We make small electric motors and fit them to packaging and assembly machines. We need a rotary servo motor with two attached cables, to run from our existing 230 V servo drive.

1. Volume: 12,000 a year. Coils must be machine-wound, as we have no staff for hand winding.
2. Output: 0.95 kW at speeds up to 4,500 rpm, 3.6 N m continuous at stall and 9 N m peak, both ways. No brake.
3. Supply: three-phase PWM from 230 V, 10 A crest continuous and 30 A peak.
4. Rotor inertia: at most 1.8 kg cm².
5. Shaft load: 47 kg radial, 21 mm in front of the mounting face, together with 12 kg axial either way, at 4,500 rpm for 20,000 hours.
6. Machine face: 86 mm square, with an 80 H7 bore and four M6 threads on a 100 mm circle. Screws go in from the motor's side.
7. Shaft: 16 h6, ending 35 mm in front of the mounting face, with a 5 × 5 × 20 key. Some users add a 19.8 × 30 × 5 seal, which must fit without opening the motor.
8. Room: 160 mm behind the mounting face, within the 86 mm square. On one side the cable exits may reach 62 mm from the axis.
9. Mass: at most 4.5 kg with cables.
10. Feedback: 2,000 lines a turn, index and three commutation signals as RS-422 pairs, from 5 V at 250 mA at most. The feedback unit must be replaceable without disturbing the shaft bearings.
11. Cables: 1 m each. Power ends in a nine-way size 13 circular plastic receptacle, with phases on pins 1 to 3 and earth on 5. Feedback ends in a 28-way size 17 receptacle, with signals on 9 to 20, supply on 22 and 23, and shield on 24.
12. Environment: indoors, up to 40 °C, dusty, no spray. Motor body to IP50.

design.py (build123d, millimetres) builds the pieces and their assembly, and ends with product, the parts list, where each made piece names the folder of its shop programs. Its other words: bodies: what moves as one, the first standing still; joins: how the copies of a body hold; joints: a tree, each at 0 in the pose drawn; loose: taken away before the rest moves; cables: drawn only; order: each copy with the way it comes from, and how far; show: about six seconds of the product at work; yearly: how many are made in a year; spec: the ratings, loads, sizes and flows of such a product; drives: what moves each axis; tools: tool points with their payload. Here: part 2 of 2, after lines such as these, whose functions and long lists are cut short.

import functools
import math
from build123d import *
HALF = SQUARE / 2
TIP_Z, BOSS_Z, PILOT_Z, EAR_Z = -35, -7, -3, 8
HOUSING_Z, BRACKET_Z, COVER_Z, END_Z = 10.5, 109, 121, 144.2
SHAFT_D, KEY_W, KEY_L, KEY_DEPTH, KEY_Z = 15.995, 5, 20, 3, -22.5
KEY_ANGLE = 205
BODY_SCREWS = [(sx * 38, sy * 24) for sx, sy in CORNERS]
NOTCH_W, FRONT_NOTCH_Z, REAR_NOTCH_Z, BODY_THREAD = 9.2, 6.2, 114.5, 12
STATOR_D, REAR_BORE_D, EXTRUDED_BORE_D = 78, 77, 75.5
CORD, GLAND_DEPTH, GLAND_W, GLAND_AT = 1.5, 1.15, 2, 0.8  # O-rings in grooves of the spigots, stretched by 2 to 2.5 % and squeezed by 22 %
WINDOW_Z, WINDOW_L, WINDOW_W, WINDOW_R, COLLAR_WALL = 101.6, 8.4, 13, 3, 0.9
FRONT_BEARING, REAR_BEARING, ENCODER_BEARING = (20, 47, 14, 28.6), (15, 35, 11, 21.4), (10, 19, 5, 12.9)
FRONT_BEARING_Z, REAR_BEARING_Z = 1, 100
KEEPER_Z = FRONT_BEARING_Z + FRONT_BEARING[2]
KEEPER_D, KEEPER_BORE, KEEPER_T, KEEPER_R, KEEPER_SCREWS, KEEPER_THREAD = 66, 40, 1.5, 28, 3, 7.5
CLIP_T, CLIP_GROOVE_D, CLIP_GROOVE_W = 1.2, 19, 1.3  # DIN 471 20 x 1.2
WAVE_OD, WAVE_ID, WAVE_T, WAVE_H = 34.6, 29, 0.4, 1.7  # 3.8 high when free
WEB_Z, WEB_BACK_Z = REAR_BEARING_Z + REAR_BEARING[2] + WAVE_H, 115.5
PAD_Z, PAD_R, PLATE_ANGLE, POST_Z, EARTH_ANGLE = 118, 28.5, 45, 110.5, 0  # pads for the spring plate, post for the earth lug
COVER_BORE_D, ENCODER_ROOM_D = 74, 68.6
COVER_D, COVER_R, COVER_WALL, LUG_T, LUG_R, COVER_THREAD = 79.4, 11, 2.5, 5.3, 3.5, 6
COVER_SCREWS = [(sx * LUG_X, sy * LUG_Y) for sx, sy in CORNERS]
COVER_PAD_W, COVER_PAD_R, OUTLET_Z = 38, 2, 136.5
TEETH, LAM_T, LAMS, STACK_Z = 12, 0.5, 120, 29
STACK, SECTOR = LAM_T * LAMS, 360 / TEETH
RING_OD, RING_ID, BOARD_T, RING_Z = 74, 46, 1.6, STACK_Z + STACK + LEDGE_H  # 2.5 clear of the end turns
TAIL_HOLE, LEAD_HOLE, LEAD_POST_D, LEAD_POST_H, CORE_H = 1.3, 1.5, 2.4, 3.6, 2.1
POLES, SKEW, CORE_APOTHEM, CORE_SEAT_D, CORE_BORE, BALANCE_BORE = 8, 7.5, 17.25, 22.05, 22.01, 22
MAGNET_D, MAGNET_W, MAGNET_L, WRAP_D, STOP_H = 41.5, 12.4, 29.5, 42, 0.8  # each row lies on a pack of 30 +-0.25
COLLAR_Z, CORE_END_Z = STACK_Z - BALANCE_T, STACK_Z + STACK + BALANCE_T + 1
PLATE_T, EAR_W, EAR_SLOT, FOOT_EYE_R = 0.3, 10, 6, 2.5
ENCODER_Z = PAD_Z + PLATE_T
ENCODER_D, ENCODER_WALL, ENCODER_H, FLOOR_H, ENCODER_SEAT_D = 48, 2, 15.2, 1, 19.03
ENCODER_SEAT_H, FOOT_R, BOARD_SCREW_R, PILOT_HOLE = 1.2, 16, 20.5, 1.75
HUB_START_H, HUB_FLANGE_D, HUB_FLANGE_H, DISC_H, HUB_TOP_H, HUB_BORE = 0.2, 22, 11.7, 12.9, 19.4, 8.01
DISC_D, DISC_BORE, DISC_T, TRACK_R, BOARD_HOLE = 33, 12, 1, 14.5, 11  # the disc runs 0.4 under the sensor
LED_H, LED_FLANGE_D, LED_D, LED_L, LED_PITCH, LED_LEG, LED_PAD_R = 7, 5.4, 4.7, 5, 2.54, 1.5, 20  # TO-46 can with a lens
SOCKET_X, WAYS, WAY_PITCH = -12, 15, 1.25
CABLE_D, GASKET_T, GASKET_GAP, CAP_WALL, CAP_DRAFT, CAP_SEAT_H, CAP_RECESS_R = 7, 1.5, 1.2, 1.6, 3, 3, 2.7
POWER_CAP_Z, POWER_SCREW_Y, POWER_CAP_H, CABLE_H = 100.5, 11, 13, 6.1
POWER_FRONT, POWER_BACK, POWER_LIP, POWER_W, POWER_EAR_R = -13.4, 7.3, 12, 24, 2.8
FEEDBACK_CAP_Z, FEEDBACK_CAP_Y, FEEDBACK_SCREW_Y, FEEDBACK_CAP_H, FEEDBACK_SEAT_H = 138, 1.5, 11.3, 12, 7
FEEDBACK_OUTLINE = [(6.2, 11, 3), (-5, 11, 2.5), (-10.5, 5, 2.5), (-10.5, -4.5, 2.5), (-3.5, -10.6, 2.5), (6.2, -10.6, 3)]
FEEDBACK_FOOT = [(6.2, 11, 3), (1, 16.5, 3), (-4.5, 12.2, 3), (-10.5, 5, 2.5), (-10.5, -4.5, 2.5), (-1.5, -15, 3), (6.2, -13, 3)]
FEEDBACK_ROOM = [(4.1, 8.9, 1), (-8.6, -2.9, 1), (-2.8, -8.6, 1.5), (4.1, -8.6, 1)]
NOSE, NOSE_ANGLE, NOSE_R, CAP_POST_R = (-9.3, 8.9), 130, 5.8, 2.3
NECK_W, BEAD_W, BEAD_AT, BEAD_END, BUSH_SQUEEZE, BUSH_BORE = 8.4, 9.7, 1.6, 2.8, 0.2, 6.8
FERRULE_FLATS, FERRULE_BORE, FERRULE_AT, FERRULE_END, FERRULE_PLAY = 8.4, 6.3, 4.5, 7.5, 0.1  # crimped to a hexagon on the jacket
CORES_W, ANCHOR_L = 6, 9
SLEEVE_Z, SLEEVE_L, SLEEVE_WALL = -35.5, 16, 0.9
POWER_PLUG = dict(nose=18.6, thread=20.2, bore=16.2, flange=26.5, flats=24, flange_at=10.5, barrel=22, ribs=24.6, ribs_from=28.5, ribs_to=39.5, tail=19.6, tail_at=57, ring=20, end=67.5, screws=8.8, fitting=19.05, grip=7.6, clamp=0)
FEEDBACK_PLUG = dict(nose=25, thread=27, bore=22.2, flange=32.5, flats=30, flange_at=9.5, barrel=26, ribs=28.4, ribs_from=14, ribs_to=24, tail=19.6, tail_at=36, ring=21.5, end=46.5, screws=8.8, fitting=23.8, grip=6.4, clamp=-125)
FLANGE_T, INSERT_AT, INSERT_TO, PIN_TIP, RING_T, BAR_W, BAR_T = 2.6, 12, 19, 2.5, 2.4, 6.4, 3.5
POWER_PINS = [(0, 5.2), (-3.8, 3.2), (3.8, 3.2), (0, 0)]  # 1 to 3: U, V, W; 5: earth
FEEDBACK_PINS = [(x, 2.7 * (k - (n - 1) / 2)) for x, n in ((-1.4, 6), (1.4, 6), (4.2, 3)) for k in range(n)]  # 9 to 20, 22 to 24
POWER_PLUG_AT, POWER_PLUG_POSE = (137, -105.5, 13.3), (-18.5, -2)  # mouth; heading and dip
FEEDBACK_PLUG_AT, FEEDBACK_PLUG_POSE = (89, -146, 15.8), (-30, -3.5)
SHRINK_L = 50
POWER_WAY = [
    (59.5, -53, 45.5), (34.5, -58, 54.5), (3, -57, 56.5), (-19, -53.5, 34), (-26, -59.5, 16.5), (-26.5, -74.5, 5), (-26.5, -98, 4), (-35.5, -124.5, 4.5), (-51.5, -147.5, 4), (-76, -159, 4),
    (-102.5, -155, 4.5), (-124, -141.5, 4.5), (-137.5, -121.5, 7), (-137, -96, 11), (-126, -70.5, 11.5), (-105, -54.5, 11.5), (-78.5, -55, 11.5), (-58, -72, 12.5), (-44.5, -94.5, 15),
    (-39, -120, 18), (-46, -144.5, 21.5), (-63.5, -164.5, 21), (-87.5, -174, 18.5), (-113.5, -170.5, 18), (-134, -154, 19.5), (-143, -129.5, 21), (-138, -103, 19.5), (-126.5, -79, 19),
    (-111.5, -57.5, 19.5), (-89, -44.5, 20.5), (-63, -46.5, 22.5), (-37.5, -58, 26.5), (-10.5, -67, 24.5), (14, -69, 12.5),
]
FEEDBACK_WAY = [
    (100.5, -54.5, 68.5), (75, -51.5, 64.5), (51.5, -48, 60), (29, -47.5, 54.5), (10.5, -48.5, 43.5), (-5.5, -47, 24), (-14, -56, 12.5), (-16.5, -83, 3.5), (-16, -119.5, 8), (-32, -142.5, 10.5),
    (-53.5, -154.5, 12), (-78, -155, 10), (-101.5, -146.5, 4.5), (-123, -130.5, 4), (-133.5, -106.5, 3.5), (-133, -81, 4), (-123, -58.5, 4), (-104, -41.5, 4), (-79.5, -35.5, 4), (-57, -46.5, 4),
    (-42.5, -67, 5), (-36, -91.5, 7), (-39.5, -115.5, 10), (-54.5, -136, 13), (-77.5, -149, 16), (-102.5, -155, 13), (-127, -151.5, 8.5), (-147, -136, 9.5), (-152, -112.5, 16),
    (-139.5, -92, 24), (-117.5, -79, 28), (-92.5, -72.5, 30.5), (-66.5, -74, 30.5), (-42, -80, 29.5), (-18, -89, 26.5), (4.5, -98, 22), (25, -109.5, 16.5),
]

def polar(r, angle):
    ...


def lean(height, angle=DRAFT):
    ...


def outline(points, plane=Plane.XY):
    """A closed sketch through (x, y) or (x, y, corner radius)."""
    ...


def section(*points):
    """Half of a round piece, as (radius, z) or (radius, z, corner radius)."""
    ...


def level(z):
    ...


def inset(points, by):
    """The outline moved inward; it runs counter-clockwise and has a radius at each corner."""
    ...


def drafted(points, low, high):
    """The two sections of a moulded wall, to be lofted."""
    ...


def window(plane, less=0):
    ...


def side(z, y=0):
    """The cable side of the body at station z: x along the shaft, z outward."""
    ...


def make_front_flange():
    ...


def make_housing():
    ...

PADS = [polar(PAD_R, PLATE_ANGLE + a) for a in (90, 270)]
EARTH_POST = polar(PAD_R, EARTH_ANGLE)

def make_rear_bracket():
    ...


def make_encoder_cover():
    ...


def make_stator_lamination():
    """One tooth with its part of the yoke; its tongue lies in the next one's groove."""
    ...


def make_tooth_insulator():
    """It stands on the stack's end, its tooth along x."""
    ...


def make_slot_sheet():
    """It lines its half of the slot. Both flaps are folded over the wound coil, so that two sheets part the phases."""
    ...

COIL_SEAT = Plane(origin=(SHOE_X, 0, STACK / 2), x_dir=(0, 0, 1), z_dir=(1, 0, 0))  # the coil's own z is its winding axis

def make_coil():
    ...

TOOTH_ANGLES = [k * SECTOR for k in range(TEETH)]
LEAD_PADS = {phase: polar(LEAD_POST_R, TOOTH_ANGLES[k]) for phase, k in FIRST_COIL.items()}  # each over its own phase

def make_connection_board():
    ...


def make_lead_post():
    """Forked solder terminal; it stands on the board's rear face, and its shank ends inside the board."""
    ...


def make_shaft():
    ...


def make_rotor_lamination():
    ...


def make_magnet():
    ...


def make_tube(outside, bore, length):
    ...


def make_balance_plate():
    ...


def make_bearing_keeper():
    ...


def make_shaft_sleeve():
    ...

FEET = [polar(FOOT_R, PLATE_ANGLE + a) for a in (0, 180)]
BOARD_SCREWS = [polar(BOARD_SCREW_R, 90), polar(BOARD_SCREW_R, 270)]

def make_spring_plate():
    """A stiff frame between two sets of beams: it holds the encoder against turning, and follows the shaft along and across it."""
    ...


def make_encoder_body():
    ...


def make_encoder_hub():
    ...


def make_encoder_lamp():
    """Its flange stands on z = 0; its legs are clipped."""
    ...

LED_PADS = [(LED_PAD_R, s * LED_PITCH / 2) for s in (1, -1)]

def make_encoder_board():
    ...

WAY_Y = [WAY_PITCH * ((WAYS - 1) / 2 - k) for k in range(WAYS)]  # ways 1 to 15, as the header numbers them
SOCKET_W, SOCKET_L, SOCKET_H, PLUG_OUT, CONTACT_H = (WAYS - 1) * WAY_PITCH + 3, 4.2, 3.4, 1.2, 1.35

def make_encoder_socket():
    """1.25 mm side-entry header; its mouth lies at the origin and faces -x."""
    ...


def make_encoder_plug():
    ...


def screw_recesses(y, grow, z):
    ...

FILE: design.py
def power_outline(wall=0):
    front, back, half = POWER_FRONT + 1.5 * wall, POWER_BACK - wall, POWER_W / 2 - wall
    return [(front, -half, 2.5 - wall / 2), (back, -half, 3.5 - wall), (back, half, 3.5 - wall), (front, half, 2.5 - wall / 2)]


def power_foot():
    half = POWER_W / 2
    return [(POWER_FRONT, -half, 2.5), (POWER_BACK, -half, 3.5), (POWER_LIP, -half / 2, 6), (POWER_LIP, half / 2, 6), (POWER_BACK, half, 3.5), (POWER_FRONT, half, 2.5)]


POWER_NOSE = Plane(origin=(POWER_FRONT, 0, CABLE_H), x_dir=(0, 0, 1), z_dir=(-1, 0, 0))
FEEDBACK_NOSE = Plane(origin=(*NOSE, CABLE_H), x_dir=(0, 0, 1), z_dir=(*polar(1, NOSE_ANGLE), 0))
RIM = GASKET_GAP - CABLE_H  # the cap's underside, seen from the lead's axis


def arch(wide, plane):
    """Round over the lead, with drafted legs down to the gasket."""
    r = wide / 2
    with BuildSketch(plane) as sketch:
        with BuildLine():
            ThreePointArc((0, r), (r, 0), (0, -r))
            Polyline((0, -r), (RIM, -r - lean(-RIM, 1)), (RIM, r + lean(-RIM, 1)), (0, r))
        make_face()
    return sketch.sketch


def gable(wide, plane):
    """Two flats and a corner of the ferrule's hexagon, with drafted legs down to the gasket."""
    r = wide / 2
    foot, eaves, ridge = r + lean(-RIM, 1), lean(r, 30), 2 * lean(r, 30)
    return outline([(RIM, -foot), (eaves, lean(eaves, 1) - r, 1.5), (ridge, 0, 1.5), (eaves, r - lean(eaves, 1), 1.5), (RIM, foot)], plane)


def bay(shape, wide, nose, start, end, draft=0.6):
    """That shape between two depths, with drafted ends."""
    with BuildPart() as part:
        extrude(shape(wide, nose.offset(1 - start)), amount=start - end - 2)
        with BuildSketch(Plane(origin=nose.from_local_coords((RIM, 0, -(start + end) / 2)), x_dir=nose.z_dir, z_dir=nose.x_dir)):
            Rectangle(end - start, 2 * wide)
        extrude(amount=2 * wide, taper=draft, mode=Mode.INTERSECT)
    return part.part


def anchorage(nose):
    """The room for bush, ferrule and cores. The cap's wall traps the bush's bead; the ferrule lies between two ribs, and its flats between two walls."""
    room = FERRULE_PLAY + 0.05
    with BuildPart() as way:
        extrude(arch(NECK_W, nose.offset(1)), amount=-BEAD_AT - 1.3)
        add(bay(arch, BEAD_W, nose, BEAD_AT - 0.05, BEAD_END + 0.05))
        extrude(arch(CABLE_D, nose.offset(-BEAD_AT - 0.3)), amount=BEAD_AT - FERRULE_AT)
        add(bay(gable, FERRULE_FLATS + 2 * FERRULE_PLAY, nose, FERRULE_AT - room, FERRULE_END + room))
        extrude(arch(CORES_W, nose.offset(-FERRULE_AT - 0.3)), amount=FERRULE_AT - ANCHOR_L - 1)
    return way.part


@functools.cache
def power_cap_room():
    with BuildPart() as room:
        loft(drafted(power_outline(CAP_WALL), GASKET_GAP, POWER_CAP_H - CAP_WALL), ruled=True)
        extrude(screw_recesses(POWER_SCREW_Y, CAP_WALL - 0.3, GASKET_GAP), amount=POWER_CAP_H, taper=-1, mode=Mode.SUBTRACT)
        with BuildSketch(level(GASKET_GAP)):
            with Locations((POWER_FRONT, 0)):
                RectangleRounded(2 * ANCHOR_L, 2 * NOSE_R + 0.4, 1.5)
        extrude(amount=POWER_CAP_H, taper=-1, mode=Mode.SUBTRACT)
    return room.part


def make_power_cap():
    screws = [(0, POWER_SCREW_Y), (0, -POWER_SCREW_Y)]
    with BuildPart() as cap:
        loft(drafted(power_outline(), GASKET_GAP, POWER_CAP_H), ruled=True)
        fillet(cap.edges().group_by(Axis.Z)[-1], 1.2)
        with BuildSketch(level(GASKET_GAP)):
            add(outline(power_foot()))
            with Locations(screws):
                Circle(POWER_EAR_R)
        extrude(amount=CAP_SEAT_H - GASKET_GAP)
        extrude(screw_recesses(POWER_SCREW_Y, 0, CAP_SEAT_H), amount=POWER_CAP_H, taper=-1, mode=Mode.SUBTRACT)
        add(power_cap_room(), mode=Mode.SUBTRACT)
        add(anchorage(POWER_NOSE), mode=Mode.SUBTRACT)
        with Locations(screws):
            Cylinder(CAP_POST_R, GASKET_GAP, align=(Align.CENTER, Align.CENTER, Align.MIN))  # they limit the gasket's squeeze
            Hole(2.8 / 2)
    return cap.part


@functools.cache
def feedback_cap_room():
    with BuildPart() as room:
        loft(drafted(FEEDBACK_ROOM, GASKET_GAP, FEEDBACK_CAP_H - CAP_WALL), ruled=True)
        extrude(screw_recesses(FEEDBACK_SCREW_Y, CAP_WALL - 0.3, GASKET_GAP), amount=FEEDBACK_CAP_H, taper=-1, mode=Mode.SUBTRACT)
    return room.part


def make_feedback_cap():
    screws = [(0, FEEDBACK_SCREW_Y), (0, -FEEDBACK_SCREW_Y)]
    with BuildPart() as cap:
        loft(drafted(FEEDBACK_OUTLINE, GASKET_GAP, FEEDBACK_CAP_H), ruled=True)
        fillet(cap.edges().group_by(Axis.Z)[-1], 1.2)
        extrude(outline(FEEDBACK_FOOT, level(GASKET_GAP)), amount=CAP_SEAT_H - GASKET_GAP)
        add(bay(arch, 2 * NOSE_R, FEEDBACK_NOSE, 0, FERRULE_END))
        with Locations([(x, y, CAP_SEAT_H) for x, y in screws]):
            Cone(CAP_RECESS_R + 0.3, CAP_RECESS_R + 0.2, FEEDBACK_SEAT_H - CAP_SEAT_H, align=(Align.CENTER, Align.CENTER, Align.MIN))
        extrude(screw_recesses(FEEDBACK_SCREW_Y, 0, FEEDBACK_SEAT_H), amount=FEEDBACK_CAP_H, taper=-1, mode=Mode.SUBTRACT)
        add(feedback_cap_room(), mode=Mode.SUBTRACT)
        add(anchorage(FEEDBACK_NOSE), mode=Mode.SUBTRACT)
        with Locations(screws):
            Cylinder(CAP_POST_R, GASKET_GAP, align=(Align.CENTER, Align.CENTER, Align.MIN))  # they limit the gasket's squeeze
            Hole(2.8 / 2)
    return cap.part


def power_gasket_outline():
    return inset(power_foot(), 0.1)


def feedback_gasket_outline():
    """The cap's foot and nose."""
    left, right = ((*tuple(FEEDBACK_NOSE.from_local_coords((0, y, 0)))[:2], 0.6) for y in (NOSE_R - 0.4, -NOSE_R))
    return inset([*FEEDBACK_FOOT[:2], left, right, (FEEDBACK_FOOT[3][0], 1.2, 0.6), *FEEDBACK_FOOT[4:]], 0.1)


def collared_gasket(points, screw_y, window_x, collar):
    """Squeezed by a fifth, on a land of 1.3 at least; its collar lines the window, so that no core touches metal."""
    with BuildPart() as gasket:
        extrude(outline(points), amount=GASKET_T)
        extrude(screw_recesses(screw_y, CAP_POST_R + 0.1 - CAP_RECESS_R, 0), amount=GASKET_T, mode=Mode.SUBTRACT)
        extrude(window(Plane(origin=(window_x, 0, 0)), 0.05), amount=-collar, taper=0.5)
        extrude(window(Plane(origin=(window_x, 0, GASKET_T)), COLLAR_WALL), amount=-GASKET_T - collar, taper=0.5, mode=Mode.SUBTRACT)
    return gasket.part


def make_power_gasket():
    return collared_gasket(power_gasket_outline(), POWER_SCREW_Y, WINDOW_Z - POWER_CAP_Z, 4.4)


def make_feedback_gasket():
    return collared_gasket(feedback_gasket_outline(), FEEDBACK_SCREW_Y, OUTLET_Z - FEEDBACK_CAP_Z, 7)


def make_cable_bush():
    """Neck and bead fill the cap's arch, and their flat side seals on the gasket."""
    with BuildPart() as bush:
        revolve(section((0, 0), (5.1, 0), (5.1, 0.8), (4.4, 1.5, 1.5), (4.3, 3), (0, 3)), Axis.Z)
        extrude(arch(NECK_W + BUSH_SQUEEZE, Plane.XY), amount=-BEAD_AT)
        extrude(arch(BEAD_W + BUSH_SQUEEZE, level(-BEAD_AT)), amount=BEAD_AT - BEAD_END)
        Hole(BUSH_BORE / 2)
    return bush.part


def make_cable_ferrule():
    with BuildPart() as ferrule:  # as crimped
        with BuildSketch() as hexagon:
            RegularPolygon(FERRULE_FLATS / 2, 6, major_radius=False)
            fillet(hexagon.vertices(), 1.5)
            Circle(FERRULE_BORE / 2, mode=Mode.SUBTRACT)
        extrude(amount=FERRULE_END - FERRULE_AT)
    return ferrule.part


# ---------------------------------------------------------------- bought parts

def make_receptacle(size, pins, pin_d):
    """Free-hanging receptacle for pin contacts; its mouth lies at the origin and faces +z."""
    nose, bore, shoulder = size["nose"] / 2, size["bore"] / 2, size["flange_at"] + FLANGE_T
    with BuildPart() as receptacle:
        revolve(section((bore + 0.4, 0), (nose, 0), (nose, -size["flange_at"]), (size["fitting"] / 2, -shoulder), (size["fitting"] / 2, -INSERT_TO), (0, -INSERT_TO), (0, -INSERT_AT), (bore, -INSERT_AT), (bore, -0.4)), Axis.Z)
        with BuildSketch(level(-shoulder)):
            Circle(size["flange"] / 2)
            RegularPolygon(size["flats"] / 2, 6, major_radius=False, mode=Mode.INTERSECT)
            Circle(bore, mode=Mode.SUBTRACT)
        extrude(amount=FLANGE_T)
        crest = size["thread"] / 2  # the quick thread for the mating plug's ring, drawn as arcs
        for start, z, arc in ((0, 0, 300), (140, -3.6, 300), (20, -7, 330)):
            turn = section((nose - 0.2, z), (crest, z - 0.2), (crest, z - 1.5), (nose - 0.2, z - 1.9)).rotate(Axis.Z, start)
            revolve(turn, Axis.Z, arc)
        with Locations([(*polar(bore, a), -INSERT_AT) for a in (90, 200, 340)]):
            Cylinder(0.8, INSERT_AT - 2, align=(Align.CENTER, Align.CENTER, Align.MIN))  # polarising keys
        with Locations(pins):
            Hole(pin_d / 2)
    return receptacle.part


def make_backshell(size):
    """Cable clamp, screwed on the receptacle's 3/4-20 or 15/16-20 UNEF thread."""
    front, barrel, tail, fitting = size["flange_at"] + FLANGE_T, size["barrel"] / 2, size["tail"] / 2, size["fitting"] / 2
    tail_at, end, ring = size["tail_at"], size["end"], size["ring"] / 2
    middle = -(tail_at + end - RING_T) / 2
    with BuildPart() as shell:
        revolve(section((fitting, -front), (barrel, -front), (barrel, 0.2 - size["ribs_from"]), (barrel + 0.5, -size["ribs_from"]), (barrel + 0.5, -size["ribs_from"] - 1.5), (barrel, -size["ribs_from"] - 1.7), (barrel - 0.2, -size["ribs_to"]), (tail, -tail_at, 1), (5, -tail_at), (5, 1.8 - tail_at), (tail - 1.6, 1.8 - tail_at), (fitting, -size["ribs_to"]), (fitting, -INSERT_TO)), Axis.Z)
        with BuildSketch(level(-size["ribs_from"])):
            with PolarLocations(size["ribs"] / 2 - 1.1, 8, 22.5):
                RectangleRounded(2.2, size["barrel"] / 6, 0.6)
        extrude(amount=size["ribs_from"] - size["ribs_to"])
        with BuildSketch(level(-end)):  # the ring behind the clamp
            Circle(ring)
            Circle(ring - 2.4, mode=Mode.SUBTRACT)
        extrude(amount=RING_T)
        with BuildSketch(level(-end)):  # saddle
            Circle(ring)
            Rectangle(2 * ring, ring, align=(Align.CENTER, Align.MAX), mode=Mode.INTERSECT)
            Circle(size["grip"] / 2, mode=Mode.SUBTRACT)
        extrude(amount=end - tail_at + 0.5)
        with Locations(Plane(origin=(0, 0, middle), x_dir=(1, 0, 0), z_dir=(0, 1, 0))), Locations((size["screws"], 0), (-size["screws"], 0)):
            with Locations((0, 0, 1)):
                Cylinder(BAR_W / 2, 7.5, align=(Align.CENTER, Align.CENTER, Align.MAX))
                Hole(2.3 / 2, 7.5)
    return shell.part


def clamp_place(size):
    """On the clamp's lugs, between its two screws."""
    return Plane(origin=(0, 1, -(size["tail_at"] + size["end"] - RING_T) / 2), x_dir=(1, 0, 0), z_dir=(0, 1, 0)).location


def make_clamp_bar(size):
    with BuildPart() as bar:
        with BuildSketch():
            SlotCenterToCenter(2 * size["screws"], BAR_W)
        extrude(amount=BAR_T)
        with Locations((0, 0, -1)):
            Cylinder(5.8, BAR_W - 0.4, rotation=(90, 0, 0))
            Cylinder(size["grip"] / 2, BAR_W + 1, rotation=(90, 0, 0), mode=Mode.SUBTRACT)  # narrower than the lead, which it squeezes
        split(bisect_by=Plane.XY, keep=Keep.TOP)
        with Locations((size["screws"], 0), (-size["screws"], 0)):
            Hole(3.1 / 2)
    return bar.part


def make_pin(d):
    with BuildPart() as pin:
        revolve(section((0, -PIN_TIP), (d / 4, -PIN_TIP), (d / 2, -PIN_TIP - d / 2), (d / 2, -INSERT_TO - 0.5), (0, -INSERT_TO - 0.5)), Axis.Z)
    return pin.part


def make_shrink_sleeve():
    """Over the lead's end, with a swelling where the shield is folded back."""
    r = CABLE_D / 2
    with BuildPart() as sleeve:
        revolve(section((r, 0), (r + 0.5, 0), (r + 0.5, -SHRINK_L + 21, 6), (r + 1.4, -SHRINK_L + 17, 6), (r + 1, -SHRINK_L + 6, 6), (r + 0.7, -SHRINK_L), (r, -SHRINK_L)), Axis.Z)
    return sleeve.part


SCREW_HEADS = {"ISO4762": {3: (5.5, 3, 2.5), 5: (8.5, 5, 4)}, "ISO7380": {3: (5.7, 1.65, 2)}, "ISO7045": {2.5: (5, 2.1, 0), 3: (5.6, 2.4, 0), 4: (8, 3.1, 0)}, "TAPPING": {2.2: (4.2, 1.8, 0), 2.9: (5.5, 2.4, 0)}}


def make_screw(kind, d, length):
    head, high, socket = SCREW_HEADS[kind][d]
    point = (0.1 * d, 0.8 * d) if kind == "TAPPING" else (0.38 * d, 0.12 * d)
    crown = [(head / 2, 0.9 * high), (head / 2 - 0.1 * high, high)] if kind == "ISO4762" else [(head / 2, 0.5 * high, 0.5 * high), (0.29 * head, high)]
    with BuildPart() as screw:
        revolve(section((0, -length), (point[0], -length), (d / 2, point[1] - length), (d / 2, 0), (head / 2, 0), *crown, (0, high)), Axis.Z)
        with BuildSketch(level(high)):
            if socket:
                RegularPolygon(socket / 2, 6, major_radius=False)
            else:
                Rectangle(0.55 * head, 0.14 * head)
                Rectangle(0.14 * head, 0.55 * head)
        extrude(amount=-0.55 * high, mode=Mode.SUBTRACT)
    return screw.part


def ball_row(size, play=0):
    """The balls in their cage, as one ring."""
    bore, outside, wide, _ = size
    with BuildPart() as row:
        with Locations((0, 0, wide / 2)):
            Torus((bore + outside) / 4, 0.15 * (outside - bore) + play)
    return row.part


def make_inner_ring(size):
    bore, _, wide, land = size
    with BuildPart() as ring:
        revolve(section((bore / 2, 0.3), (bore / 2 + 0.3, 0), (land / 2, 0), (land / 2, wide), (bore / 2 + 0.3, wide), (bore / 2, wide - 0.3)), Axis.Z)
        add(ball_row(size, 0.04), mode=Mode.SUBTRACT)
    return ring.part


def make_outer_ring(size):
    """With its balls and both seals."""
    _, outside, wide, land = size
    r, seal = outside / 2, land / 2 + 0.3
    lip = r - 0.35 * (r - seal)
    with BuildPart() as ring:
        revolve(section((seal, 0.3), (lip, 0.3), (lip, 0), (r - 0.3, 0), (r, 0.3), (r, wide - 0.3), (r - 0.3, wide), (lip, wide), (lip, wide - 0.3), (seal, wide - 0.3)), Axis.Z)
        add(ball_row(size))
    return ring.part


def make_o_ring(bore):
    """As it lies stretched in its groove, in a bore of that size."""
    with BuildPart() as ring:
        Torus((bore - GLAND_DEPTH) / 2, CORD / 2)
    return ring.part


def make_key():
    with BuildPart() as key:
        with BuildSketch():
            SlotOverall(KEY_L, KEY_W)
        extrude(amount=KEY_W)
        chamfer(key.edges().group_by(Axis.Z)[0] + key.edges().group_by(Axis.Z)[-1], 0.3)
    return key.part


def make_circlip():
    inner, lug, gap = CLIP_GROOVE_D / 2, 4, 3.6
    with BuildPart() as clip:
        with BuildSketch():
            with Locations((0, 0.5)):
                Circle(inner + 2.1)
            with Locations((0, -0.6 * inner)):
                Rectangle(gap + 2 * lug, inner + lug, align=(Align.CENTER, Align.MAX))
            Circle(inner + lug, mode=Mode.INTERSECT)
            Circle(inner, mode=Mode.SUBTRACT)
            Rectangle(gap, 2 * inner, align=(Align.CENTER, Align.MAX), mode=Mode.SUBTRACT)
            with Locations((-(gap + lug) / 2, -10.8), ((gap + lug) / 2, -10.8)):
                Circle(1, mode=Mode.SUBTRACT)
        extrude(amount=CLIP_T)
    return clip.part


def make_wave_washer():
    wave = (WAVE_H - WAVE_T) / 2
    rims = [Edge.make_spline([(*polar(d / 2, a), wave + wave * math.cos(math.radians(3 * a))) for a in range(0, 360, 10)], periodic=True) for d in (WAVE_ID, WAVE_OD)]
    with BuildPart() as washer:
        extrude(Face.make_surface_from_curves(*rims), amount=WAVE_T, dir=(0, 0, 1))
    return washer.part


PALM_D, PALM_T, BARREL_D, BARREL_AT, BARREL_END, WASHER_T = 8, 0.75, 3.3, 6.2, 11, 0.9


def across_lug(x):
    return Plane(origin=(x, 0, BARREL_D / 2), z_dir=(1, 0, 0))


def make_earth_lug():
    with BuildPart() as lug:
        with BuildSketch():
            Circle(PALM_D / 2)
            Rectangle(BARREL_AT + 0.6, 0.85 * BARREL_D, align=(Align.MIN, Align.CENTER))
            Circle(4.3 / 2, mode=Mode.SUBTRACT)
        extrude(amount=PALM_T)
        with BuildSketch(across_lug(BARREL_AT)):
            Circle(BARREL_D / 2)
            Circle(BARREL_D / 2 - PALM_T, mode=Mode.SUBTRACT)
        extrude(amount=BARREL_END - BARREL_AT)
    return lug.part


def make_lock_washer():
    with BuildPart() as washer:  # pressed flat
        with BuildSketch():
            Circle(7.6 / 2)
            Circle(4.6 / 2, mode=Mode.SUBTRACT)
            Rectangle(7.6, 0.3, align=(Align.MIN, Align.CENTER), mode=Mode.SUBTRACT)
        extrude(amount=WASHER_T)
    return washer.part


# ---------------------------------------------------------------- places

MOTOR = Plane(origin=(0, 0, HALF), x_dir=(0, 1, 0), z_dir=(1, 0, 0)).location
ROTOR = MOTOR * Rot(0, 0, KEY_ANGLE)
ENCODER = MOTOR * Pos(0, 0, ENCODER_Z)
POWER_CAP, FEEDBACK_CAP = MOTOR * side(POWER_CAP_Z).location, MOTOR * side(FEEDBACK_CAP_Z, FEEDBACK_CAP_Y).location
POWER_BUSH, FEEDBACK_BUSH = POWER_CAP * POWER_NOSE.location, FEEDBACK_CAP * FEEDBACK_NOSE.location
BOARD = ENCODER * Rot(0, 0, 180) * Pos(0, 0, ENCODER_H)  # its socket faces away from the lead's window
SOCKET = BOARD * Pos(SOCKET_X - SOCKET_L, 0, BOARD_T)
FLIP = Rot(180, 0, 0)
LAMP = BOARD * Pos(TRACK_R, 0, LED_H - ENCODER_H)
PACKS = [ROTOR * Pos(0, 0, STACK_Z), ROTOR * Pos(0, 0, STACK_Z + STACK) * FLIP]
MAGNET_PLACES = [pack * Rot(0, 0, SKEW / 2 + k * 360 / POLES) * Pos(0, 0, STACK / 4) for pack in PACKS for k in range(POLES)]
POSTS = {phase: MOTOR * Pos(x, y, RING_Z + BOARD_T) * Rot(0, 0, 60 * ((y > 1) - (y < -1))) for phase, (x, y) in LEAD_PADS.items()}  # each fork lies along its core
LUG = MOTOR * Pos(*EARTH_POST, POST_Z) * Rot(0, 0, EARTH_ANGLE + 105) * FLIP


def lying(at, pose):
    heading, dip = pose
    return Pos(at) * Rot(0, 0, heading) * Rot(0, dip, 0) * Plane.YZ.location


POWER_END, FEEDBACK_END = lying(POWER_PLUG_AT, POWER_PLUG_POSE), lying(FEEDBACK_PLUG_AT, FEEDBACK_PLUG_POSE)
POWER_SHELL, FEEDBACK_SHELL = POWER_END * Rot(0, 0, POWER_PLUG["clamp"]), FEEDBACK_END * Rot(0, 0, FEEDBACK_PLUG["clamp"])

if __name__ == "__main__":
    stator_lamination, rotor_lamination, insulator, slot_sheet, coil, magnet = make_stator_lamination(), make_rotor_lamination(), make_tooth_insulator(), make_slot_sheet(), make_coil(), make_magnet()
    balance_plate, lead_post, bush, ferrule = make_balance_plate(), make_lead_post(), make_cable_bush(), make_cable_ferrule()
    body_screw, cover_screw, cap_screw, keeper_screw = make_screw("ISO4762", 5, 14), make_screw("ISO7045", 2.5, 10), make_screw("ISO7045", 2.5, 6), make_screw("ISO7380", 3, 8)
    plate_screw, encoder_screw, clamp_screw = make_screw("ISO7045", 3, 5), make_screw("TAPPING", 2.2, 6.5), make_screw("TAPPING", 2.9, 9.5)
    small_inner, small_outer, power_pin, signal_pin = make_inner_ring(ENCODER_BEARING), make_outer_ring(ENCODER_BEARING), make_pin(1.6), make_pin(1)
    teeth = [MOTOR * Rot(0, 0, angle) * Pos(0, 0, STACK_Z) for angle in TOOTH_ANGLES]
    ends = [Pos(0, 0, STACK), FLIP]
    ring_at = GLAND_AT + GLAND_W / 2
    plugs = [(POWER_SHELL, POWER_PLUG), (FEEDBACK_SHELL, FEEDBACK_PLUG)]
    small_bearings = [ENCODER * Pos(0, 0, ENCODER_SEAT_H + k * ENCODER_BEARING[2]) for k in range(2)]
    assembly = Compound(children=[
        MOTOR * make_front_flange(),  # Front flange-1
        MOTOR * Pos(0, 0, HOUSING_Z) * make_housing(),  # Housing-1
        MOTOR * Pos(0, 0, BRACKET_Z) * make_rear_bracket(),  # Rear bracket-1
        MOTOR * Pos(0, 0, COVER_Z) * make_encoder_cover(),  # Encoder cover-1
        *[MOTOR * Pos(x, y, FRONT_NOTCH_Z) * FLIP * body_screw for x, y in BODY_SCREWS],  # Body screw
        *[MOTOR * Pos(x, y, REAR_NOTCH_Z) * body_screw for x, y in BODY_SCREWS],  # Body screw
        *[MOTOR * Pos(x, y, COVER_Z + LUG_T) * cover_screw for x, y in COVER_SCREWS],  # Cover screw
        MOTOR * Pos(0, 0, HOUSING_Z + ring_at) * make_o_ring(STATOR_D),  # Front O-ring-1
        MOTOR * Pos(0, 0, BRACKET_Z - ring_at) * make_o_ring(REAR_BORE_D),  # Rear O-ring-1
        MOTOR * Pos(0, 0, COVER_Z + ring_at) * make_o_ring(COVER_BORE_D),  # Cover O-ring-1
        *[tooth * Pos(0, 0, k * LAM_T) * stator_lamination for tooth in teeth for k in range(LAMS)],  # Stator lamination
        *[tooth * end * insulator for end in ends for tooth in teeth],  # Tooth insulator
        *[tooth * way * slot_sheet for way in (Pos(0, 0, 0), Pos(0, 0, STACK) * FLIP) for tooth in teeth],  # Slot sheet
        *[tooth * COIL_SEAT.location * coil for tooth in teeth],  # Coil
        MOTOR * Pos(0, 0, RING_Z) * make_connection_board(),  # Connection board-1
        *[place * lead_post for place in POSTS.values()],  # Lead post
        ROTOR * make_shaft(),  # Shaft-1
        ROTOR * Plane(origin=(SHAFT_D / 2 - KEY_DEPTH, 0, KEY_Z), x_dir=(0, 0, 1), z_dir=(1, 0, 0)).location * make_key(),  # Key-1
        ROTOR * Pos(0, 0, SLEEVE_Z) * make_shaft_sleeve(),  # Shaft sleeve-1
        *[ROTOR * Pos(0, 0, z) * balance_plate for z in (COLLAR_Z, STACK_Z + STACK)],  # Balance plate
        *[pack * Pos(0, 0, k * LAM_T) * rotor_lamination for pack in PACKS for k in range(LAMS // 2)],  # Rotor lamination
        *[place * magnet for place in MAGNET_PLACES],  # Magnet
        ROTOR * Pos(0, 0, STACK_Z) * make_tube(WRAP_D, MAGNET_D, STACK),  # Magnet wrap-1
        ROTOR * Pos(0, 0, FRONT_BEARING_Z) * make_inner_ring(FRONT_BEARING),  # Front bearing inner-1
        MOTOR * Pos(0, 0, FRONT_BEARING_Z) * make_outer_ring(FRONT_BEARING),  # Front bearing outer-1
        ROTOR * Pos(0, 0, FRONT_BEARING_Z - CLIP_T) * make_circlip(),  # Circlip-1
        MOTOR * Pos(0, 0, KEEPER_Z) * make_bearing_keeper(),  # Bearing keeper-1
        *[MOTOR * Pos(*polar(KEEPER_R, k * 360 / KEEPER_SCREWS), KEEPER_Z + KEEPER_T) * keeper_screw for k in range(KEEPER_SCREWS)],  # Keeper screw
        ROTOR * Pos(0, 0, REAR_BEARING_Z) * make_inner_ring(REAR_BEARING),  # Rear bearing inner-1
        MOTOR * Pos(0, 0, REAR_BEARING_Z) * make_outer_ring(REAR_BEARING),  # Rear bearing outer-1
        MOTOR * Pos(0, 0, WEB_Z - WAVE_H) * make_wave_washer(),  # Wave washer-1
        LUG * make_earth_lug(),  # Earth lug-1
        LUG * Pos(0, 0, PALM_T) * make_lock_washer(),  # Lock washer-1
        LUG * Pos(0, 0, PALM_T + WASHER_T) * make_screw("ISO7045", 4, 8),  # Earth screw-1
        MOTOR * Pos(0, 0, PAD_Z) * Rot(0, 0, PLATE_ANGLE) * make_spring_plate(),  # Spring plate-1
        *[ENCODER * Pos(x, y) * plate_screw for x, y in PADS],  # Plate screw
        ENCODER * make_encoder_body(),  # Encoder body-1
        ENCODER * make_encoder_hub(),  # Encoder hub-1
        *[place * small_inner for place in small_bearings],  # Encoder bearing inner
        *[place * small_outer for place in small_bearings],  # Encoder bearing outer
        ENCODER * Pos(0, 0, DISC_H) * make_tube(DISC_D, DISC_BORE, DISC_T),  # Code disc-1
        ENCODER * Pos(0, 0, HUB_TOP_H) * make_screw("ISO4762", 3, 16),  # Hub screw-1
        LAMP * make_encoder_lamp(),  # Encoder lamp-1
        BOARD * make_encoder_board(),  # Encoder board-1
        *[ENCODER * Pos(x, y, -PLATE_T) * FLIP * encoder_screw for x, y in FEET],  # Encoder screw
        *[ENCODER * Pos(x, y, ENCODER_H + BOARD_T) * encoder_screw for x, y in BOARD_SCREWS],  # Encoder screw
        SOCKET * make_encoder_socket(),  # Encoder socket-1
        SOCKET * make_encoder_plug(),  # Encoder plug-1
        POWER_CAP * make_power_gasket(),  # Power gasket-1
        POWER_CAP * make_power_cap(),  # Power cap-1
        FEEDBACK_CAP * make_feedback_gasket(),  # Feedback gasket-1
        FEEDBACK_CAP * make_feedback_cap(),  # Feedback cap-1
        *[POWER_CAP * Pos(0, s * POWER_SCREW_Y, CAP_SEAT_H) * cap_screw for s in (1, -1)],  # Cap screw
        *[FEEDBACK_CAP * Pos(0, s * FEEDBACK_SCREW_Y, FEEDBACK_SEAT_H) * cover_screw for s in (1, -1)],  # Cover screw
        *[place * bush for place in (POWER_BUSH, FEEDBACK_BUSH)],  # Cable bush
        *[place * Pos(0, 0, -FERRULE_END) * ferrule for place in (POWER_BUSH, FEEDBACK_BUSH)],  # Cable ferrule
        POWER_END * make_receptacle(POWER_PLUG, POWER_PINS, 1.6),  # Power receptacle-1
        POWER_SHELL * make_backshell(POWER_PLUG),  # Power backshell-1
        POWER_SHELL * clamp_place(POWER_PLUG) * make_clamp_bar(POWER_PLUG),  # Power clamp bar-1
        *[POWER_END * Pos(x, y) * power_pin for x, y in POWER_PINS],  # Power pin
        POWER_END * Pos(0, 0, -POWER_PLUG["tail_at"]) * make_shrink_sleeve(),  # Shrink sleeve-1
        FEEDBACK_END * make_receptacle(FEEDBACK_PLUG, FEEDBACK_PINS, 1),  # Feedback receptacle-1
        FEEDBACK_SHELL * make_backshell(FEEDBACK_PLUG),  # Feedback backshell-1
        FEEDBACK_SHELL * clamp_place(FEEDBACK_PLUG) * make_clamp_bar(FEEDBACK_PLUG),  # Feedback clamp bar-1

        *[FEEDBACK_END * Pos(x, y) * signal_pin for x, y in FEEDBACK_PINS],  # Signal pin
        *[end * clamp_place(size) * Pos(s * size["screws"], 0, BAR_T) * clamp_screw for end, size in plugs for s in (1, -1)],  # Clamp screw
    ])


def made(name, material, finish, **more):
    return {name: {"folder": name.lower().replace(" ", "_"), "material": material, "finish": finish, **more}}


def bought(name, what, material=None, finish=None, grams=None, **more):
    known = {"material": material, "finish": finish, "grams": grams}
    return {name: {"bought": what, **{k: v for k, v in known.items() if v}, **more}}


def copies(name, count, first=1):
    return [f"{name}-{k}" for k in range(first, first + count)]


def tapped(d, pitch, start, end, male=False):
    return {"male": male, "d": d, "pitch": pitch, "from": list(start), "to": list(end)}


def shell_thread(size, male):
    return [tapped(size["fitting"], 1.27, (0, 0, -size["flange_at"] - FLANGE_T), (0, 0, -INSERT_TO), male)]


PIECES = {
    **made("Front flange", "aluminium A380", "aluminium"),
    **made("Housing", "aluminium 6063-T6", "black paint"),
    **made("Rear bracket", "aluminium A380", "aluminium"),
    **made("Encoder cover", "aluminium A380", "aluminium"),
    **made("Stator lamination", "electrical steel M400-50A", "steel"),
    **made("Tooth insulator", "PPS-GF40", "#e8dfc0 plastic"),
    **made("Slot sheet", "PET", "white plastic", flexible=True),
    **made("Coil", "copper", "copper", flexible=True),  # soft enamelled wire, wound on its tooth
    **made("Connection board", "FR4", "green plastic"),
    **made("Shaft", "steel C45", "bright steel"),
    **made("Shaft sleeve", "TPE", "#d9d6c8 plastic"),
    **made("Balance plate", "stainless steel 304", "stainless steel"),
    **made("Rotor lamination", "electrical steel M400-50A", "steel"),
    **made("Bearing keeper", "structural steel S355", "zinc steel"),
    **made("Spring plate", "stainless spring steel 301", "stainless steel", flexible=True),  # flat at rest: it takes torque, and gives as the shaft grows or runs out
    **made("Encoder body", "PPS-GF40", "black plastic"),
    **made("Encoder hub", "stainless steel 303", "stainless steel"),
    **made("Encoder board", "FR4", "green plastic"),
    **made("Power cap", "PBT-GF30 V0", "black plastic"),
    **made("Feedback cap", "PBT-GF30 V0", "black plastic"),
    **made("Power gasket", "rubber NBR", "black rubber"),
    **made("Feedback gasket", "rubber NBR", "black rubber"),
    **made("Cable bush", "rubber NBR", "black rubber"),
    **bought("Body screw", "ISO4762 M5x14", finish="blackened steel"),
    **bought("Cover screw", "ISO7045 M2.5x10"),
    **bought("Cap screw", "ISO7045 M2.5x6"),
    **bought("Keeper screw", "ISO7380 M3x8"),
    **bought("Earth screw", "ISO7045 M4x8"),
    **bought("Plate screw", "ISO7045 M3x5"),
    **bought("Hub screw", "ISO4762 M3x16"),
    **bought("Encoder screw", "TAPPING 2.2x6.5"),
    **bought("Clamp screw", "TAPPING 2.9x9.5"),
    **bought("Front O-ring", "ORING 74x1.5", "rubber NBR"),
    **bought("Rear O-ring", "ORING 73x1.5", "rubber NBR"),
    **bought("Cover O-ring", "ORING 70x1.5", "rubber NBR"),
    **bought("Front bearing inner", "BEARING 6204"),
    **bought("Front bearing outer", "BEARING 6204"),
    **bought("Rear bearing inner", "BEARING 6202"),
    **bought("Rear bearing outer", "BEARING 6202"),
    **bought("Encoder bearing inner", "BEARING 6800"),
    **bought("Encoder bearing outer", "BEARING 6800"),
    **bought("Key", "parallel key DIN6885 A 5 x 5 x 20, steel C45", "steel C45", "bright steel", 3.7),
    **bought("Circlip", "shaft circlip DIN 471 20 x 1.2, groove 19 x 1.3", "spring steel", "blackened spring steel", 1.3, flexible=True),
    **bought("Wave washer", "wave spring washer for bearing 6202, 34.6 x 29 x 0.4, 60 N", "spring steel", "bright steel", 0.9, flexible=True),
    **bought("Magnet", "neodymium loaf magnet N42SH 29.5 x 12.4 x 3.5, 150 C", "neodymium", "nickel", 8.7),  # north and south face outward in turn
    **bought("Magnet wrap", "resin-impregnated glass banding tape 0.25", "glass fibre tape", "#cdbf8a plastic", 3.6),
    **bought("Code disc", "chrome-on-glass code disc for iC-PT3320, 33 x 12 x 1, 2000 lines, index, 8-pole commutation tracks", "glass", "chrome", 1.9),
    **bought("Encoder lamp", "infrared LED iC-TL85, 850 nm, TO-46 with collimating lens, 50 mA", "steel", "gold", 0.3),
    **bought("Lead post", "forked solder terminal 2.4 x 3.6, for a 1.5 hole", "brass C360", "tin", 0.12),
    **bought("Earth lug", "uninsulated crimp ring terminal M4, 0.5-1.5 mm2, 150 C", "copper, tinned", "tin", 0.56),
    **bought("Lock washer", "spring lock washer M4, DIN 127 B, 4.1 x 7.6 x 0.9", "zinc steel", "zinc steel", 0.19),
    **bought("Encoder socket", "PicoBlade side-entry header 53261-1571, 15 ways, 1 A", "PA6", "#efe8d0 plastic", 0.5),
    **bought("Encoder plug", "PicoBlade crimp plug 51021-1500, 15 ways, 1 A", "PA6", "white plastic", 0.3),
    **bought("Cable ferrule", "crimp ferrule for 7 mm cable, crimped to a hexagon of 8.4", "brass C260", "brass", 0.7),
    **bought("Shrink sleeve", "elastomer heat-shrink tube 12/6, 50 long", "rubber", "black rubber", 1),
    **bought("Power receptacle", "CPC connector receptacle 13-9, free-hanging, 600 V 13 A", "PA6-GF30 V0", "black plastic", 7, threads=shell_thread(POWER_PLUG, True)),
    **bought("Power backshell", "CPC cable clamp size 13, with extender", "PA6-GF30 V0", "black plastic", 11, threads=shell_thread(POWER_PLUG, False)),
    **bought("Power clamp bar", "CPC clamping insert size 13", "PA6-GF30 V0", "black plastic", 0.7),
    **bought("Power pin", "crimp pin contact size 16, 13 A", "brass C260", "gold", 0.25),
    **bought("Feedback receptacle", "CPC connector receptacle 17-28, free-hanging, 250 V 5 A", "PA6-GF30 V0", "black plastic", 10, threads=shell_thread(FEEDBACK_PLUG, True)),
    **bought("Feedback backshell", "CPC cable clamp size 17", "PA6-GF30 V0", "black plastic", 10, threads=shell_thread(FEEDBACK_PLUG, False)),
    **bought("Feedback clamp bar", "CPC clamping insert size 17", "PA6-GF30 V0", "black plastic", 0.8),
    **bought("Signal pin", "crimp pin contact size 20, 5 A", "brass C260", "gold", 0.1),
}

REAR, FRONT, OUTWARD = [1, 0, 0], [-1, 0, 0], [0, -1, 0]
TOOTH_PACKS = [copies("Stator lamination", LAMS, 1 + k * LAMS) for k in range(TEETH)]
ROTOR_PACKS = [copies("Rotor lamination", LAMS // 2, 1 + k * LAMS // 2) for k in range(2)]
COILS, MAGNETS, LEAD_POSTS = copies("Coil", TEETH), copies("Magnet", 2 * POLES), copies("Lead post", len(POSTS))


def spot(place, *point):
    return [round(v, 2) for v in (place * Pos(*point)).position]


def way(place, *direction):
    return [round(v, 4) for v in (place * Pos(*direction)).position - place.position]


def at(place, point, direction):
    """A point of a cable, and the way that it runs there."""
    return ["frame", spot(place, *point), way(place, *direction)]


def lead(bush, points, plug, size, straight):
    start, end = at(bush, (0, 0, 3), (0, 0, 1)), at(plug, (0, 0, -straight), (0, 0, 1))
    run = [Vector(p) for p in (start[1], *points, end[1])]
    loose = [["frame", list(b), list(((b - a).normalized() + (c - b).normalized()).normalized())] for a, b, c in zip(run, run[1:], run[2:])]
    return {"d": CABLE_D, "finish": "black rubber", "through": [at(bush, (0, 0, -FERRULE_END), (0, 0, 1)), start, *loose, end, at(plug, (0, 0, 3 - size["tail_at"]), (0, 0, 1))]}


def core(d, colour, *points):
    return {"d": d, "finish": f"{colour} plastic", "through": list(points)}


POWER_CORE_D, SIGNAL_CORE_D, LAMP_CORE_D, LOOP_R = 1.7, 0.7, 0.5, 29
POWER_COLOURS = {"U": "red", "V": "white", "W": "black", "earth": "green"}
POWER_LAY = {"U": (-1, 1, 1.3), "V": (1, -1, -0.7), "W": (-1, -1, -2.7), "earth": (1, 1, 3.3)}  # in the jacket: outward, up; in the window: up
SIGNAL_COLOURS = ["green", "white", "blue", "white", "yellow", "white", "brown", "white", "grey", "white", "orange", "white", "red", "black", "grey"]
SIGNAL_LAY = [(0.9 * (1 - k % 3), 0.9 * (2 - k // 3)) for k in range(WAYS)]


def round_axis(r, angle, z):
    """A point of a service loop, which runs toward falling angles."""
    return at(MOTOR, (*polar(r, angle), z), (*polar(1, angle - 90), 0))


def power_cores():
    """Out of the jacket, through the housing's window, to the posts on the connection board; and to the pins. The earth core goes half round, so that the bracket lifts off with it."""
    face, z, barrel = POWER_CAP_Z + POWER_FRONT, RING_Z + BOARD_T + CORE_H, BARREL_D / 2
    cores = []
    for (name, colour), pin in zip(POWER_COLOURS.items(), POWER_PINS):
        out, up, y = POWER_LAY[name]
        x = -HALF - CABLE_H - out
        start = [at(MOTOR, (x, up, station), (0, 0, 1)) for station in (face + FERRULE_END, face + ANCHOR_L)] + [at(MOTOR, (wall, y, z + 0.6 * out), (1, 0, 0)) for wall in (1 - HALF, -REAR_BORE_D / 2)]
        if name == "earth":
            loop = [round_axis(r, angle, POST_Z - barrel - drop) for r, angle, drop in ((LOOP_R + 3.5, 158, 4), (LOOP_R + 2, 135, 2), (LOOP_R, 105, 0.5), (LOOP_R, 75, 0))]
            finish = [*loop, at(LUG, (BARREL_END, 0, barrel), (-1, 0, 0))]
        else:
            finish = [at(POSTS[name], (-LEAD_POST_D / 2, 0, CORE_H), (1, 0, 0))]
        cores += [core(POWER_CORE_D, colour, *start, *finish), core(POWER_CORE_D, colour, at(POWER_END, (pin[0] / 2.5, pin[1] / 2.5 - 0.8, 3 - POWER_PLUG["tail_at"]), (0, 0, 1)), at(POWER_END, (*pin, -INSERT_TO - 0.5), (0, 0, 1)))]
    return cores


def lamp_cores():
    """From the lamp's legs, round the disc's edge, to the encoder board."""
    bend, reach = 2, LED_PAD_R - TRACK_R
    return [
        core(LAMP_CORE_D, colour, at(LAMP, (0, y, -LED_LEG), (0, 0, -1)), *[at(LAMP, (x, y, -LED_LEG - bend), (1, 0, 0)) for x in (bend, reach - bend)], at(LAMP, (reach, y, -LED_LEG), (0, 0, 1)), at(BOARD, (LED_PAD_R, y, 0), (0, 0, 1)))
        for colour, (_, y) in zip(("red", "black"), LED_PADS)
    ]


def signal_cores():
    """Out of the jacket, through the cover's window, half round the encoder, so that the cover lifts off, and into the plug; and to the pins."""
    cores, turn = [], 4
    for colour, (a, b), y, pin in zip(SIGNAL_COLOURS, SIGNAL_LAY, WAY_Y, FEEDBACK_PINS):
        z, fan = OUTLET_Z + 0.8 + a, LOOP_R - 1.5 + b
        window_way = [at(FEEDBACK_CAP, (z - FEEDBACK_CAP_Z, b - 0.5, depth), (0, 0, -1)) for depth in (0, -7)]
        loop = [round_axis(LOOP_R + b, angle, z) for angle in (158, 122, 86, 50)] + [at(MOTOR, (fan, turn - y, z), (0, -1, 0))]
        plug_way = [at(SOCKET, (x, y, CONTACT_H), (1, 0, 0)) for x in (turn - fan + SOCKET_L - SOCKET_X, -PLUG_OUT, 2.5)]
        cores += [
            core(SIGNAL_CORE_D, colour, at(FEEDBACK_BUSH, (a, b, -FERRULE_END), (0, 0, -1)), *window_way, *loop, *plug_way),
            core(SIGNAL_CORE_D, colour, at(FEEDBACK_END, (pin[0] / 3.2, pin[1] / 3, 3 - FEEDBACK_PLUG["tail_at"]), (0, 0, 1)), at(FEEDBACK_END, (*pin, -INSERT_TO - 0.5), (0, 0, 1))),
        ]
    return cores


def put(names, source=None, travel=30, **more):
    return {"put": [names] if isinstance(names, str) else names, **({"from": source, "travel": travel} if source else {}), **more}


def connector_steps(name, pins, end, shell, screws, extra=()):
    back, across = way(end, 0, 0, -1), way(shell, 0, 1, 0)
    return [{"group": f"{name} connector", "steps": [put(f"{name} receptacle-1"), put(pins, back, 25), put(f"{name} backshell-1", back, 15), *extra, put(f"{name} clamp bar-1", across, 12), put(screws, across, 15)]}, put(f"@{name} connector", [0, 0, 1], 40)]


def cap_steps(name, k, screws):
    """The lead, with its bush and its crimped ferrule, is laid into the cap from the open side."""
    return [
        {"group": f"{name} exit", "steps": [put(f"{name} cap-1"), put([f"Cable bush-{k}", f"Cable ferrule-{k}"], [0, 1, 0], 15)]},
        put(f"{name} gasket-1", OUTWARD, 12), put(f"@{name} exit", OUTWARD, 20), put(screws, OUTWARD, 20),
    ]


def stacked(pack, source):
    return [put(pack[0]), *[put(name, source, 5) for name in pack[1:]]]


def tooth_steps(k):
    """Each tooth is stacked, lined and wound on its own, open on both sides; the sheets' flaps stand open until it is wound"""
    tooth = MOTOR * Rot(0, 0, TOOTH_ANGLES[k])
    return {"group": f"tooth {k + 1}", "steps": [
        *stacked(TOOTH_PACKS[k], REAR), put(f"Tooth insulator-{k + 1}", REAR, 10), put(f"Tooth insulator-{TEETH + k + 1}", FRONT, 10),
        put(f"Slot sheet-{k + 1}", way(tooth, 0, 1, 0), 10), put(f"Slot sheet-{TEETH + k + 1}", way(tooth, 0, -1, 0), 10), put(COILS[k], in_place="wound")]}


ORDER = [
    *[tooth_steps(k) for k in range(TEETH)],
    {"group": "connection board", "steps": [put("Connection board-1"), put(LEAD_POSTS, REAR, 5)]},
    {"group": "stator", "steps": [put("@tooth 1"), *[put(f"@tooth {k + 1}", REAR, 85) for k in range(1, TEETH)], put("@connection board", REAR, 10)]},
    # The power cores are laid in the posts' forks and soldered from the open rear end, before the rotor goes in
    {"group": "wound housing", "steps": [put("Housing-1"), put("@stator", FRONT, 100), *cap_steps("Power", 1, copies("Cap screw", 2))]},
    *[{"group": f"rotor pack {k + 1}", "steps": stacked(pack, source)} for k, (pack, source) in enumerate(zip(ROTOR_PACKS, (REAR, FRONT)))],
    {"group": "rotor", "steps": [
        put("Shaft-1"), put("Balance plate-1", REAR, 105), put("@rotor pack 1", REAR, 105), put("@rotor pack 2", REAR, 75),
        *[put(name, way(place, 1, 0, 0), 10) for name, place in zip(MAGNETS, MAGNET_PLACES)], put("Balance plate-2", REAR, 45), put("Magnet wrap-1", in_place="wound"),
        put(["Rear bearing inner-1", "Rear bearing outer-1"], REAR, 35), put("Bearing keeper-1", FRONT, 55), put(["Front bearing inner-1", "Front bearing outer-1"], FRONT, 55), put("Circlip-1", FRONT, 40)]},
    {"group": "bracket", "steps": [put("Rear bracket-1"), put("Earth lug-1", FRONT, 15), put("Lock washer-1", FRONT, 15), put("Earth screw-1", FRONT, 20), put("Rear O-ring-1", FRONT, 15), put("Cover O-ring-1", REAR, 15)]},
    {"group": "encoder spindle", "steps": [put("Encoder hub-1"), *[put([f"Encoder bearing inner-{k}", f"Encoder bearing outer-{k}"], FRONT, 15) for k in (2, 1)], put("Code disc-1", REAR, 10)]},
    {"group": "encoder board", "steps": [put("Encoder board-1"), put("Encoder socket-1", REAR, 10)]},
    {"group": "encoder", "steps": [put("Encoder body-1"), put("Spring plate-1", FRONT, 5), put(copies("Encoder screw", 2), FRONT, 10), put("Encoder lamp-1", REAR, 15), put("@encoder spindle", REAR, 20), put("@encoder board", REAR, 10), put(copies("Encoder screw", 2, 3), REAR, 10)]},
    put("Front flange-1"), put("Front O-ring-1", REAR, 10), put("@rotor", REAR, 55), put(copies("Keeper screw", KEEPER_SCREWS), REAR, 15),
    put("@wound housing", REAR, 125), put(copies("Body screw", 4), FRONT, 25),
    put("Wave washer-1", REAR, 20), put("@bracket", REAR, 35), put(copies("Body screw", 4, 5), REAR, 25),
    # Phasing: direct current from U to V and W holds the rotor; the hub is turned by its flats to the edge of S1 at the index, and held there while its screw is tightened
    put("@encoder", REAR, 15), put(copies("Plate screw", 2), REAR, 25), put("Encoder plug-1", way(SOCKET, -1, 0, 0), 10), put("Hub screw-1", REAR, 20),
    put("Encoder cover-1", REAR, 30), put(copies("Cover screw", 4), REAR, 30),
    *cap_steps("Feedback", 2, copies("Cover screw", 2, 5)),
    *connector_steps("Power", copies("Power pin", len(POWER_PINS)), POWER_END, POWER_SHELL, copies("Clamp screw", 2), [put("Shrink sleeve-1", way(POWER_END, 0, 0, -1), 15)]),
    *connector_steps("Feedback", copies("Signal pin", WAYS), FEEDBACK_END, FEEDBACK_SHELL, copies("Clamp screw", 2, 3)),
    put("Key-1", way(ROTOR, 1, 0, 0), 10), put("Shaft sleeve-1", FRONT, 25),
]

# Besides these joins, the wound stator is varnished into one block, and the screws in metal are set with thread-locker
JOINS = [
    *[[pack[LAMS // 2], "Housing-1", "glue"] for pack in TOOTH_PACKS],
    *[[a, b, "glue"] for pack in (*TOOTH_PACKS, *ROTOR_PACKS) for a, b in zip(pack, pack[1:])],  # bonding varnish on the strip; each pack is stacked in a jig and baked
    *[[name, "Connection board-1", "solder"] for name in (*COILS, *LEAD_POSTS)],
    *[[name, "Shaft-1", "press"] for name in (*ROTOR_PACKS[0], *ROTOR_PACKS[1], *copies("Balance plate", 2), "Front bearing inner-1", "Rear bearing inner-1", "Key-1")],
    *[[name, ROTOR_PACKS[k // POLES][LAMS // 4], "glue"] for k, name in enumerate(MAGNETS)],
    *[["Magnet wrap-1", name, "glue"] for name in MAGNETS],
    *[[f"Encoder bearing inner-{k}", "Encoder hub-1", "press"] for k in (1, 2)],
    *[[f"Encoder bearing outer-{k}", "Encoder body-1", "glue"] for k in (1, 2)],
    ["Code disc-1", "Encoder hub-1", "glue"], ["Encoder lamp-1", "Encoder body-1", "glue"],
    ["Hub screw-1", "Shaft-1", "glue"],  # thread-locker, for the shaft turns both ways
    ["Encoder socket-1", "Encoder board-1", "solder"], ["Encoder plug-1", "Encoder socket-1", "press"],  # the plug holds by its friction lock
    *[[name, "Power receptacle-1", "press"] for name in copies("Power pin", len(POWER_PINS))],  # the contacts latch by lances, and the empty cavities aren't drawn
    *[[name, "Feedback receptacle-1", "press"] for name in copies("Signal pin", WAYS)],  # likewise latched
]

RATED, PEAK, RPM, RADIAL_KG, AXIAL_KG = 3.6, 9, 4500, 47, 12  # 3.6 N m at stall, 2 N m at full speed
LOAD_POINT = [(TIP_Z + BOSS_Z) / 2, 0, HALF]

product = {
    "name": "AC servo motor, 86 mm flange, 0.95 kW, with flying leads",
    "yearly": 12000,
    "pieces": PIECES,
    "bodies": {
        "frame": ["Front flange-1"],
        "rotor": ["Shaft-1", "Key-1", "Circlip-1", "Magnet wrap-1", "Front bearing inner-1", "Rear bearing inner-1", "Encoder hub-1", "Code disc-1", "Hub screw-1", *copies("Encoder bearing inner", 2), *copies("Balance plate", 2), *ROTOR_PACKS[0], *ROTOR_PACKS[1], *MAGNETS],
        "sleeve": ["Shaft sleeve-1"],
    },
    "joins": JOINS,
    "joints": [
        {"name": "shaft", "type": "hinge", "on": "frame", "moves": "rotor", "at": [0, 0, HALF], "axis": FRONT},
        {"name": "sleeve", "type": "slide", "on": "rotor", "moves": "sleeve", "at": [SLEEVE_Z, 0, HALF], "axis": FRONT, "range": [0, 40], "loose": True},
    ],
    "drives": [{"joint": "shaft", "by": [TOOTH_PACKS[0][LAMS // 4], "Magnet-1"], "rated": RATED, "peak": PEAK, "speed": RPM * 6, "brake": False}],
    "tools": [{"on": "Shaft-1", "at": LOAD_POINT, "payload_kg": RADIAL_KG}],
    # Rails, both from the servo drive, which also holds the fuses, the stop circuit and the overload cut-out:
    #   230 V three-phase, 10 A crest continuous and 30 A peak: power pins 1 to 3, power lead (0.8 mm2 cores), lead posts, connection board, twelve coils in star.
    #   Earth: power pin 5, power lead, lug and screw of its own in the rear bracket.
    #   5 V, 0.2 A: feedback pins 22 and 23, feedback lead, encoder plug's ways 13 and 14, encoder board; the shield is on pin 24 and way 15.
    #   Encoder lamp, 30 mA at most: its resistor on the encoder board, two wires from there.
    #   Encoder outputs A, B, index, S1, S2, S3: RS-422 pairs from the board's line drivers, ways 1 to 12, feedback lead, pins 9 to 20, the drive's feedback input.
    "cables": [
        lead(POWER_BUSH, POWER_WAY, POWER_END, POWER_PLUG, POWER_PLUG["tail_at"] + SHRINK_L),
        lead(FEEDBACK_BUSH, FEEDBACK_WAY, FEEDBACK_END, FEEDBACK_PLUG, FEEDBACK_PLUG["end"]),
        *power_cores(),
        *signal_cores(),
        *lamp_cores(),
    ],
    # The leads are threaded, soldered and crimped at the steps of their caps, lug, plug and pins
    "order": ORDER,
    "show": [
        {"move": {"sleeve": 40}, "seconds": 1},
        {"move": {"shaft": 90}, "seconds": 0.6},
        {"move": {"shaft": 180}, "seconds": 0.6},
        {"move": {"shaft": 1260}, "seconds": 2.2, "steady": True},
        {"move": {"shaft": 720}, "seconds": 1.6},
    ],
    "spec": {
        "grams": 3900,
        "volts": 230, "watts": 950,
        "mates": [["Front flange-1", "PCD 100"]],
        "loads": [
            {"on": "Shaft-1", "newtons": round(RADIAL_KG * 9.81), "way": [0, 0, -1], "at": LOAD_POINT},
            {"on": "Shaft-1", "newtons": round(AXIAL_KG * 9.81), "way": REAR, "at": [TIP_Z, 0, HALF]},
            {"joint": "shaft", "newton_metres": PEAK},
        ],
    },
}
